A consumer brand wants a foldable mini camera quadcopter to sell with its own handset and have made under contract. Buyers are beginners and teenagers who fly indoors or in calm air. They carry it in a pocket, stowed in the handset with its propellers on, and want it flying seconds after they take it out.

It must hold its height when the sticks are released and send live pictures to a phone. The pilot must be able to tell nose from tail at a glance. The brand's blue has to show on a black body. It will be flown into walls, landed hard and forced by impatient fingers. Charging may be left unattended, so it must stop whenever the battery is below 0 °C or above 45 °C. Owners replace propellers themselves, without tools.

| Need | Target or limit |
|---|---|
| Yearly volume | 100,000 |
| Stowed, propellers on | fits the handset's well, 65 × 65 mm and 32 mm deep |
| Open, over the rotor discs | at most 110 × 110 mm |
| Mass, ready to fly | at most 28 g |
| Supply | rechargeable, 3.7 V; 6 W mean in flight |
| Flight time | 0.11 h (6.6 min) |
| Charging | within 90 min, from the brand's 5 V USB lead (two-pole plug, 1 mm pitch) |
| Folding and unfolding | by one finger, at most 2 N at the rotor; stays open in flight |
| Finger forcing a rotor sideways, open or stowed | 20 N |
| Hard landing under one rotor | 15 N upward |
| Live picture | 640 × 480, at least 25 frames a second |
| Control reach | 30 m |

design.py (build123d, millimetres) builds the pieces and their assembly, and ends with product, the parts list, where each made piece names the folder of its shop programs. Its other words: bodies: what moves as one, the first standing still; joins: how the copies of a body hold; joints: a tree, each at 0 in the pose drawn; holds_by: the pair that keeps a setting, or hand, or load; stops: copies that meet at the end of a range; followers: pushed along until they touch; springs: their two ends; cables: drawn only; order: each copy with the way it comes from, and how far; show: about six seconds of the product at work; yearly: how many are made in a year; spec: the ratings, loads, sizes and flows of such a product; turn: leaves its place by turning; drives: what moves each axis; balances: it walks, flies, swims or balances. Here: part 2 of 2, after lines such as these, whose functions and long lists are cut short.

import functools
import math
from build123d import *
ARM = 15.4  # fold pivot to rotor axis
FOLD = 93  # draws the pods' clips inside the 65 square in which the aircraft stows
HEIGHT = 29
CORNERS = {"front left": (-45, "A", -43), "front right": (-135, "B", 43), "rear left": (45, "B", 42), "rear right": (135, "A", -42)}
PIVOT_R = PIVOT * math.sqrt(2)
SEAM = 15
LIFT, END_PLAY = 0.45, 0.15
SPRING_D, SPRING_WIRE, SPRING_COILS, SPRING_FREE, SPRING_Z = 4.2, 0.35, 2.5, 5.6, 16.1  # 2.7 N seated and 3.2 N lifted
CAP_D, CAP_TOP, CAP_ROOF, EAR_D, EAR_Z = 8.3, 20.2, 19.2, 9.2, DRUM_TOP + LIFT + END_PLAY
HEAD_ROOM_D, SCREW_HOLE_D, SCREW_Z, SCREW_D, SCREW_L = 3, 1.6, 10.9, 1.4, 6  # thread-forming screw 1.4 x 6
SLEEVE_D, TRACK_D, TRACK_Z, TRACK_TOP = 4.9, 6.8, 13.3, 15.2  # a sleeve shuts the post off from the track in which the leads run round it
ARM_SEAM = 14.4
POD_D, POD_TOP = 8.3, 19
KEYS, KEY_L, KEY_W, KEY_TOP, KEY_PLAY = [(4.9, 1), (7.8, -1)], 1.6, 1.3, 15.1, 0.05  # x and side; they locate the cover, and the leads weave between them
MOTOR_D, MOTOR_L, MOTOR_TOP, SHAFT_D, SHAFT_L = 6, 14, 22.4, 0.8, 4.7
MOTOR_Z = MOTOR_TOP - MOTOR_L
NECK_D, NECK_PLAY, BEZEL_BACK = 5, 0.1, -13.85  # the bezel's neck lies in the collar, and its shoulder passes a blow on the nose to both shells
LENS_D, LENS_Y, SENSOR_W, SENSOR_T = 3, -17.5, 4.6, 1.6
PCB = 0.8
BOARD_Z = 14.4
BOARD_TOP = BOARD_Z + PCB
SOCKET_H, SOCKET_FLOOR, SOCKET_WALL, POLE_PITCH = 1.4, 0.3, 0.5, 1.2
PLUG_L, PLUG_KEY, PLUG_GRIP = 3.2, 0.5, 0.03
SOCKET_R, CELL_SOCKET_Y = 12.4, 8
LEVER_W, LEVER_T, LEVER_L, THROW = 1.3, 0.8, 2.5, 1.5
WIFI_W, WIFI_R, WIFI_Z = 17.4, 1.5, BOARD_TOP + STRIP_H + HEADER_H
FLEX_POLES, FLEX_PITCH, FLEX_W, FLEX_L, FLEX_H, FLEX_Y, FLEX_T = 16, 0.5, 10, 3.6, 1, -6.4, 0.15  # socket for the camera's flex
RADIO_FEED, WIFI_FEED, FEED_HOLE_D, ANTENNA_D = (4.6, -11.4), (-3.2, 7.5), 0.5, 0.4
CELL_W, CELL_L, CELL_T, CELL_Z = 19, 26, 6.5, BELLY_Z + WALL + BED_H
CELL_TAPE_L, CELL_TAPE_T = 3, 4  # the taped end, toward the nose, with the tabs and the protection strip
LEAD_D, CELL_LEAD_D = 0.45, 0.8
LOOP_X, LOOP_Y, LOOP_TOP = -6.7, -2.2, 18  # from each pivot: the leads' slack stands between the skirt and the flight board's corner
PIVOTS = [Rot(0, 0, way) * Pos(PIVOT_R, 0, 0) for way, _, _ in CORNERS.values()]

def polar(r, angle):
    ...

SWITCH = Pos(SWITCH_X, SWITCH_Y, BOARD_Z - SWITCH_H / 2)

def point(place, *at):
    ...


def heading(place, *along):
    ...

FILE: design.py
def motor_lead(k, side, colour):
    """From the motor's end plug up the duct, between the keys, round the sleeve, straight out of the drum's window, and over a loop to the plug.
    Folding winds 4.3 more on the sleeve. The loop holds 8, so that the plug is never pulled."""
    arm, place, y, z = f"{NAMES[k]} arm", PIVOTS[k], 0.28 * side, (TRACK_Z + ARM_SEAM) / 2 + 0.25 * side
    bend, wrap, duct, x, pole_z = 3.1 * LEAD_D, SLEEVE_D / 2 + 0.3, ARM - MOTOR_D / 2 - 0.6, LOOP_X + 0.25 * side, BOARD_Z - 0.85
    in_arm = [((duct + 2 * bend, y, MOTOR_Z), BELOW), ((duct + bend, y, MOTOR_Z - bend), (-1, 0, 0)), ((duct, y, MOTOR_Z), ABOVE), ((duct, y, z - 1.6), ABOVE),
              ((duct - 1.6, y + 0.25, z), (-1, 0.1, 0)), *[((key + KEY_L / 2, -0.3 * wall, z), (-1, 0, 0)) for key, wall in KEYS[::-1]],
              ((3.3, -0.8, z), (-1, -0.7, 0)), ((*polar(wrap, -45), z), (-1, -1, 0))]
    in_body = [((0, -wrap, z), (-1, 0, 0)), ((x + bend, LOOP_Y, z), (-1, 0, 0)), ((x, LOOP_Y, z + bend), ABOVE), ((x, LOOP_Y, LOOP_TOP - bend), ABOVE),
               ((x, LOOP_Y + bend, LOOP_TOP), (0, 1, 0)), ((x, LOOP_Y + 2 * bend, LOOP_TOP - bend), BELOW), ((x, LOOP_Y + 2 * bend, pole_z + 2), BELOW),
               ((SOCKET_R - PIVOT_R + PLUG_L / 2, side * POLE_PITCH / 2, pole_z), (-1, 0, 0))]
    return {"d": LEAD_D, "finish": f"{colour} plastic",
            "through": [[body, point(place, *at), heading(place, *along)] for body, run in ((arm, in_arm), ("body", in_body)) for at, along in run]}


def fixed(d, colour, *run):
    """A cable that stays within the body."""
    return {"d": d, "finish": f"{colour} plastic", "through": [["body", list(at), list(along)] for at, along in run]}


def cell_lead(x, colour):
    """20 long: from the cell's taped end back over the cell, between the pad's legs and under the power MOSFET to the plug."""
    (_, y, root), z, bend, plug = CELL_TABS, CELL_Z + CELL_T + 0.8, 3.2 * CELL_LEAD_D, CELL_SOCKET_Y - PLUG_L / 2
    return fixed(CELL_LEAD_D, colour, ((x, y, root), ABOVE), ((x, y, z - bend), ABOVE), ((x, y + bend, z), (0, 1, 0)), ((x, plug - 4.2, z), (0, 1, 0)),
                 ((x, plug, BOARD_Z - 0.85), (0, 1, 0)))


NAMES = list(CORNERS)
PROP_NAMES = ["Front propeller A-1", "Front propeller B-1", "Rear propeller B-1", "Rear propeller A-1"]
CANS, ROTORS = ([f"{part} {copy}" for copy in ("A-1", "B-1", "B-2", "A-2")] for part in ("Motor", "Motor rotor"))
FOUR = range(1, 5)
BLACK, BLUE = "#1c1c1e plastic", "#1478f0 plastic"
# The hand is the shaft's, seen from its tip, with the first lead on plus, which is pole 1 of its plug.
LEAD_COLOURS = {"A": ("red", "blue"), "B": ("white", "black")}
MOTOR_NAMES = {hand: f"coreless brushed motor 0614, {way}, {' and '.join(LEAD_COLOURS[hand])} leads, 3.7 V, 1.1 A, 14,000 rpm a volt"
               for hand, way in (("A", "clockwise"), ("B", "anticlockwise"))}
SWITCH_NAME = "slide switch MSK-12C02 with 2.5 lever, 12 V 50 mA"
ABOVE, BELOW = [0, 0, 1], [0, 0, -1]
CELL_TABS = [0, (CELL_TAPE_L - CELL_L) / 2, CELL_Z + CELL_TAPE_T]


def copies(name, count=4):
    return [f"{name}-{n + 1}" for n in range(count)]


def all_joints(kind, value):
    return {f"{name} {kind}": value for name in NAMES}


def spin(degrees):
    return {f"{name} rotor": degrees * (1 if hand == "B" else -1) for name, (_, hand, _) in CORNERS.items()}


product = {
    "name": "Folding pocket camera quadcopter",
    "yearly": 100000,
    "pieces": {
        "Upper shell": {"folder": "upper_shell", "material": "ABS", "finish": BLACK},
        "Lower shell": {"folder": "lower_shell", "material": "ABS", "finish": BLACK},
        "Pivot ring": {"folder": "pivot_ring", "material": "ABS", "finish": BLUE},
        "Arm": {"folder": "arm", "material": "ABS", "finish": BLACK},
        "Arm cover": {"folder": "arm_cover", "material": "ABS", "finish": BLACK},
        "Detent spring": {"folder": "detent_spring", "material": "spring steel", "finish": "steel"},
        "Front propeller A": {"folder": "propeller_a", "material": "PP", "finish": BLUE},
        "Front propeller B": {"folder": "propeller_b", "material": "PP", "finish": BLUE},
        "Rear propeller A": {"folder": "propeller_a", "material": "PP", "finish": BLACK},
        "Rear propeller B": {"folder": "propeller_b", "material": "PP", "finish": BLACK},
        "Lens bezel": {"folder": "lens_bezel", "material": "ABS", "finish": BLACK},
        "Flight board": {"folder": "flight_board", "material": "FR4", "finish": "green plastic"},
        "WiFi board": {"folder": "wifi_board", "material": "FR4", "finish": "green plastic"},
        "Cell pad": {"folder": "cell_pad", "material": "foam", "finish": "black foam"},
        "Barometer foam": {"folder": "barometer_foam", "material": "foam", "finish": "black foam"},
        **{f"Motor {hand}": {"bought": name, "finish": "nickel", "material": "steel", "grams": 1.4} for hand, name in MOTOR_NAMES.items()},
        **{f"Motor rotor {hand}": {"bought": name, "finish": "copper", "material": "steel", "grams": 0.3} for hand, name in MOTOR_NAMES.items()},
        "Screw": {"bought": f"TAPPING {SCREW_D}x{SCREW_L}"},
        "Camera": {"bought": "camera module 640 x 480, 30 frames a second, 8-bit parallel, 3.3 V, with lens and flex", "finish": "#30343a plastic", "material": "PC", "grams": 0.25},
        "Camera socket": {"bought": "flex socket Molex 503480-1600, 16 poles, 0.5 pitch", "finish": "#e8e2d0 plastic", "material": "PA6", "grams": 0.05},
        "Board header": {"bought": "pin header 1 x 4, 1.27 pitch, 1 A", "finish": "black plastic", "material": "PA6", "grams": 0.06},
        "Board socket": {"bought": "socket strip 1 x 4, 1.27 pitch, 2 high, 1 A", "finish": "black plastic", "material": "PA6", "grams": 0.05},
        "Ground header": {"bought": "pin header 1 x 3, 1.27 pitch, 1 A", "finish": "black plastic", "material": "PA6", "grams": 0.045},
        "Ground socket": {"bought": "socket strip 1 x 3, 1.27 pitch, 2 high, 1 A", "finish": "black plastic", "material": "PA6", "grams": 0.04},
        "Motor socket": {"bought": "socket JST BM02B-ACHSS, 2 A", "finish": "white plastic", "material": "PA6", "grams": 0.03},
        "Motor plug": {"bought": "plug JST ACHR-02V-S, 2 A", "finish": "white plastic", "material": "PA6", "grams": 0.02},
        "Cell socket": {"bought": "socket Molex Pico-EZmate 78171-0005, 2.5 A a pole, 5 A", "finish": "black plastic", "material": "PA6", "grams": 0.07},
        "Cell plug": {"bought": "plug Molex Pico-EZmate 78172-0005, 2.5 A a pole, 5 A", "finish": "black plastic", "material": "PA6", "grams": 0.05},
        "Charging socket": {"bought": "socket JST SM02B-SRSS-TB, 1 A", "finish": "#e8e2d0 plastic", "material": "PA6", "grams": 0.06},
        "Switch": {"bought": SWITCH_NAME, "finish": "nickel", "material": "steel", "grams": 0.08},
        "Switch lever": {"bought": SWITCH_NAME, "finish": "#e8e2d0 plastic", "material": "PA6", "grams": 0.01},
        "Barometer": {"bought": "pressure sensor BMP280, 3 V", "finish": "nickel", "material": "steel", "grams": 0.01},
        "Cell": {"bought": "lithium polymer cell 651926, 3.7 V 220 mAh 25 C, with 6 A protection circuit and 10k thermistor, R and B within 1 %", "finish": "aluminium", "material": "aluminium", "grams": 5.9},
    },
    "bodies": {
        "body": ["Upper shell-1"],
        **{f"{name} arm": [f"Arm-{n}", f"Arm cover-{n}", can] for n, name, can in zip(FOUR, NAMES, CANS)},
        **{f"{name} propeller": [rotor, prop] for name, rotor, prop in zip(NAMES, ROTORS, PROP_NAMES)},
        "switch lever": ["Switch lever-1"],
    },
    "joins": [
        *[[ring, "Upper shell-1", "glue"] for ring in copies("Pivot ring")],  # solvent cement
        *[[can, f"Arm-{n}", "press"] for n, can in zip(FOUR, CANS)],
        *[[f"Arm cover-{n}", f"Arm-{n}", "snap"] for n in FOUR],
        *[[prop, rotor, "press"] for prop, rotor in zip(PROP_NAMES, ROTORS)],
        *[[part, "Flight board-1", "solder"] for part in (*copies("Motor socket"), "Cell socket-1", "Charging socket-1", "Switch-1", "Barometer-1", "Board socket-1", "Ground socket-1")],
        *[[part, "WiFi board-1", "solder"] for part in ("Board header-1", "Ground header-1", "Camera socket-1")],
        *[[f"{name} header-1", f"{name} socket-1", "press"] for name in ("Board", "Ground")],
        *[[f"Motor plug-{n}", f"Motor socket-{n}", "press"] for n in FOUR],
        ["Cell plug-1", "Cell socket-1", "press"],
        ["Camera-1", "Lens bezel-1", "glue"],
        ["Barometer foam-1", "WiFi board-1", "glue"],  # the foams are self-adhesive
        ["Cell pad-1", "Cell-1", "glue"],
    ],
    "joints": [
        *[{"name": f"{name} fold", "type": "turn-slide", "on": "body", "moves": f"{name} arm", "at": point(place, 0, 0, ARM_SEAM), "axis": ABOVE,
           "range": {"turn": [0, FOLD], "slide": [0, LIFT + END_PLAY]}, "holds_by": [f"Arm cover-{n}", "Lower shell-1"]} for n, name, place in zip(FOUR, NAMES, PIVOTS)],
        *[{"name": f"{name} rotor", "type": "hinge", "on": f"{name} arm", "moves": f"{name} propeller", "at": point(place, ARM, 0, MOTOR_TOP), "axis": ABOVE}
          for name, place in zip(NAMES, PIVOTS)],
        # The switch's own sprung contact holds its lever at each end.
        {"name": "switch", "type": "slide", "on": "body", "moves": "switch lever", "at": list(SWITCH.position), "axis": [0, 1, 0], "range": [0, THROW],
         "holds_by": ["Switch lever-1", "Switch-1"]},
    ],
    "stops": [
        *[{"joint": f"{name} fold.turn", "at": at, "between": [f"Arm cover-{n}", "Lower shell-1"]} for n, name in zip(FOUR, NAMES) for at in (0, FOLD)],
        *[{"joint": "switch", "at": at, "between": ["Switch lever-1", "Switch-1"]} for at in (0, THROW)],
    ],
    "followers": [{"joint": f"{name} fold.slide", "between": [f"Arm cover-{n}", "Lower shell-1"], "toward": -1} for n, name in zip(FOUR, NAMES)],
    "springs": [{"copy": f"Detent spring-{n}", "from": [f"{name} arm", point(place, 0, 0, SPRING_Z)], "to": ["body", point(place, 0, 0, CAP_ROOF)]}
                for n, name, place in zip(FOUR, NAMES, PIVOTS)],
    # Direct drive at 0.68 mN m an ampere: 0.4 mN m and 0.6 A in hover; 0.7 mN m and 1.1 A at 30,000 rpm, where a rotor lifts 11 g or more.
    "drives": [{"joint": f"{name} rotor", "by": [can, rotor], "rated": 0.0004, "peak": 0.0007, "speed": 180000, "brake": False} for name, can, rotor in zip(NAMES, CANS, ROTORS)],
    "balances": True,
    # BAT, 3.7 V, 4.7 A at most: the cell, by two leads and two poles of J1 each way. The charger U6 feeds it 280 mA from the 5 V of the charging socket J6,
    # only while the cell's thermistor, on the yellow lead, reads 3 to 42 C; U6 with its resistors may err by 2 C. One tail light glows until the cell is full.
    # VSW, 3.7 V, 4.7 A: BAT through the P-MOSFET Q5, whose gate the slide switch works; toward the nose it is off, and cuts the motors and both boards.
    # Motors: from VSW through J2 to J5 and their two leads to the low-side MOSFETs Q1 to Q4, each with its diode. The controller reads the drop across each MOSFET,
    # holds each motor to 1.1 A by its duty in starts and throttle steps, and stops a blocked one.
    # +3V6, 400 mA, from the step-up converter U7, which holds it down to a VSW of 2.4 V: U5 and, by J7 with the serial line, the WiFi board. J8, one pole shorter, is ground, and draws off heat.
    # +3V3, 200 mA (300 in bursts), from the WiFi board's regulator: its chip with the grey antenna, its flash and, by the flex, the camera.
    # +3V0, 30 mA, from U5: controller U1, radio U2 with the white antenna, inertial unit U3 and barometer U4 on I2C, and the two red tail lights.
    "cables": [
        *[motor_lead(k, side, colour) for k, (_, hand, _) in enumerate(CORNERS.values()) for side, colour in zip((1, -1), LEAD_COLOURS[hand])],
        *[cell_lead((k - 2) * POLE_PITCH, colour) for k, colour in enumerate(("red", "red", "yellow", "black", "black"))],
        fixed(FLEX_T, "amber", ((0, BEZEL_BACK + SENSOR_T, SEAM + 1.2), (0, 1, 0)), ((0, FLEX_Y - 0.2, WIFI_Z - FLEX_H / 2), (0, 1, 0))),
        fixed(ANTENNA_D, "white", ((*RADIO_FEED, BOARD_TOP), ABOVE), ((6, -10.4, 17.1), (1, 0.8, 0)), ((9.6, -5, 17.1), (0, 1, 0)), ((9.6, 5, 17.1), (0, 1, 0)),
              ((5, 10, 17.1), (-1, 0.3, 0)), ((0.5, 10.4, 17.1), (-1, 0, 0))),
        fixed(ANTENNA_D, "grey", ((*WIFI_FEED, WIFI_Z + PCB), ABOVE), ((-1.5, 6.6, 20.9), (1, -0.3, 0)), ((3.5, 6, 20.9), (1, -0.1, 0)), ((6.2, 3.3, 20.9), (0, -1, 0)),
              ((6.2, -3.3, 20.9), (0, -1, 0)), ((3.5, -6, 20.9), (-1, 0, 0)), ((-4.5, -6, 20.9), (-1, 0, 0))),
    ],
    "order": [
        {"put": ["Upper shell-1"]},
        {"put": copies("Pivot ring"), "from": ABOVE, "travel": 6},
        # From here on the upper shell lies on its back, and each piece is laid into a seat of its own.
        {"group": "camera", "steps": [{"put": ["Lens bezel-1"]}, {"put": ["Camera-1"], "from": [0, 1, 0], "travel": 8}]},
        {"put": ["@camera"], "from": BELOW, "travel": 10},
        {"group": "video board", "steps": [
            {"put": ["WiFi board-1"]},
            {"put": ["Camera socket-1", "Board header-1", "Ground header-1", "Barometer foam-1"], "from": BELOW, "travel": 6}]},
        {"put": ["@video board"], "from": BELOW, "travel": 12},  # on its pegs and pins; its socket lies open to the hand, for the camera's flex
        {"group": "flight board", "steps": [
            {"put": ["Flight board-1"]},
            {"put": ["Barometer-1", "Charging socket-1", "Board socket-1", "Ground socket-1"], "from": ABOVE, "travel": 6},
            {"put": [*copies("Motor socket"), "Cell socket-1"], "from": BELOW, "travel": 6},
            {"put": ["Switch-1", "Switch lever-1"], "from": BELOW, "travel": 6}]},
        {"put": ["@flight board"], "from": BELOW, "travel": 12},
        {"put": copies("Detent spring"), "from": BELOW, "travel": 10},
        *[step for n, name, can, rotor in zip(FOUR, NAMES, CANS, ROTORS) for step in (
            {"group": name, "steps": [
                {"put": [f"Arm cover-{n}"]},
                {"put": [can, rotor], "from": ABOVE, "travel": 12},  # its leads are laid from above in the open duct, web and track
                {"put": [f"Arm-{n}"], "from": ABOVE, "travel": 16}]},
            {"put": [f"@{name}"], "from": BELOW, "travel": 18})],
        {"put": copies("Motor plug"), "from": BELOW, "travel": 6},
        # The cell stands on its taped end, 16 from its socket, while the plug is pressed home; then it is laid over on its leads.
        {"put": ["Cell plug-1"], "from": BELOW, "travel": 6},
        {"group": "cell", "steps": [{"put": ["Cell-1"]}, {"put": ["Cell pad-1"], "from": ABOVE, "travel": 5}]},
        {"put": ["@cell"], "turn": {"at": CELL_TABS, "axis": [1, 0, 0], "angle": -90}, "path": [[0, 6, -12]]},
        {"put": ["Lower shell-1"], "from": BELOW, "travel": 20},
        {"put": copies("Screw"), "from": BELOW, "travel": 10},
        {"put": PROP_NAMES, "from": ABOVE, "travel": 8},
    ],
    "show": [
        {"move": {**all_joints("fold.turn", FOLD), **all_joints("rotor", FOLD / 2)}, "seconds": 1.2},
        {"move": {**all_joints("fold.turn", 0), **all_joints("rotor", 0)}, "seconds": 1.2},
        {"move": {"switch": THROW}, "seconds": 0.3},
        {"light": True, "seconds": 0.3},
        {"move": spin(3600), "seconds": 3.2, "steady": True},
    ],
    # Loads: a finger that forces an arm against its stops, and a hard landing on one foot.
    "spec": {"grams": 24, "size": [None, None, HEIGHT], "volts": 3.7, "watts": 6, "run_hours": 0.11,
             "loads": [{"on": "Arm-1", "newtons": 20, "way": heading(PIVOTS[0], 0, -1, 0), "at": point(PIVOTS[0], ARM, POD_D / 2, SEAM + 1)}, {"on": "Arm cover-1", "newtons": 15, "way": ABOVE, "at": point(PIVOTS[0], ARM, 0, 0)}]},
}
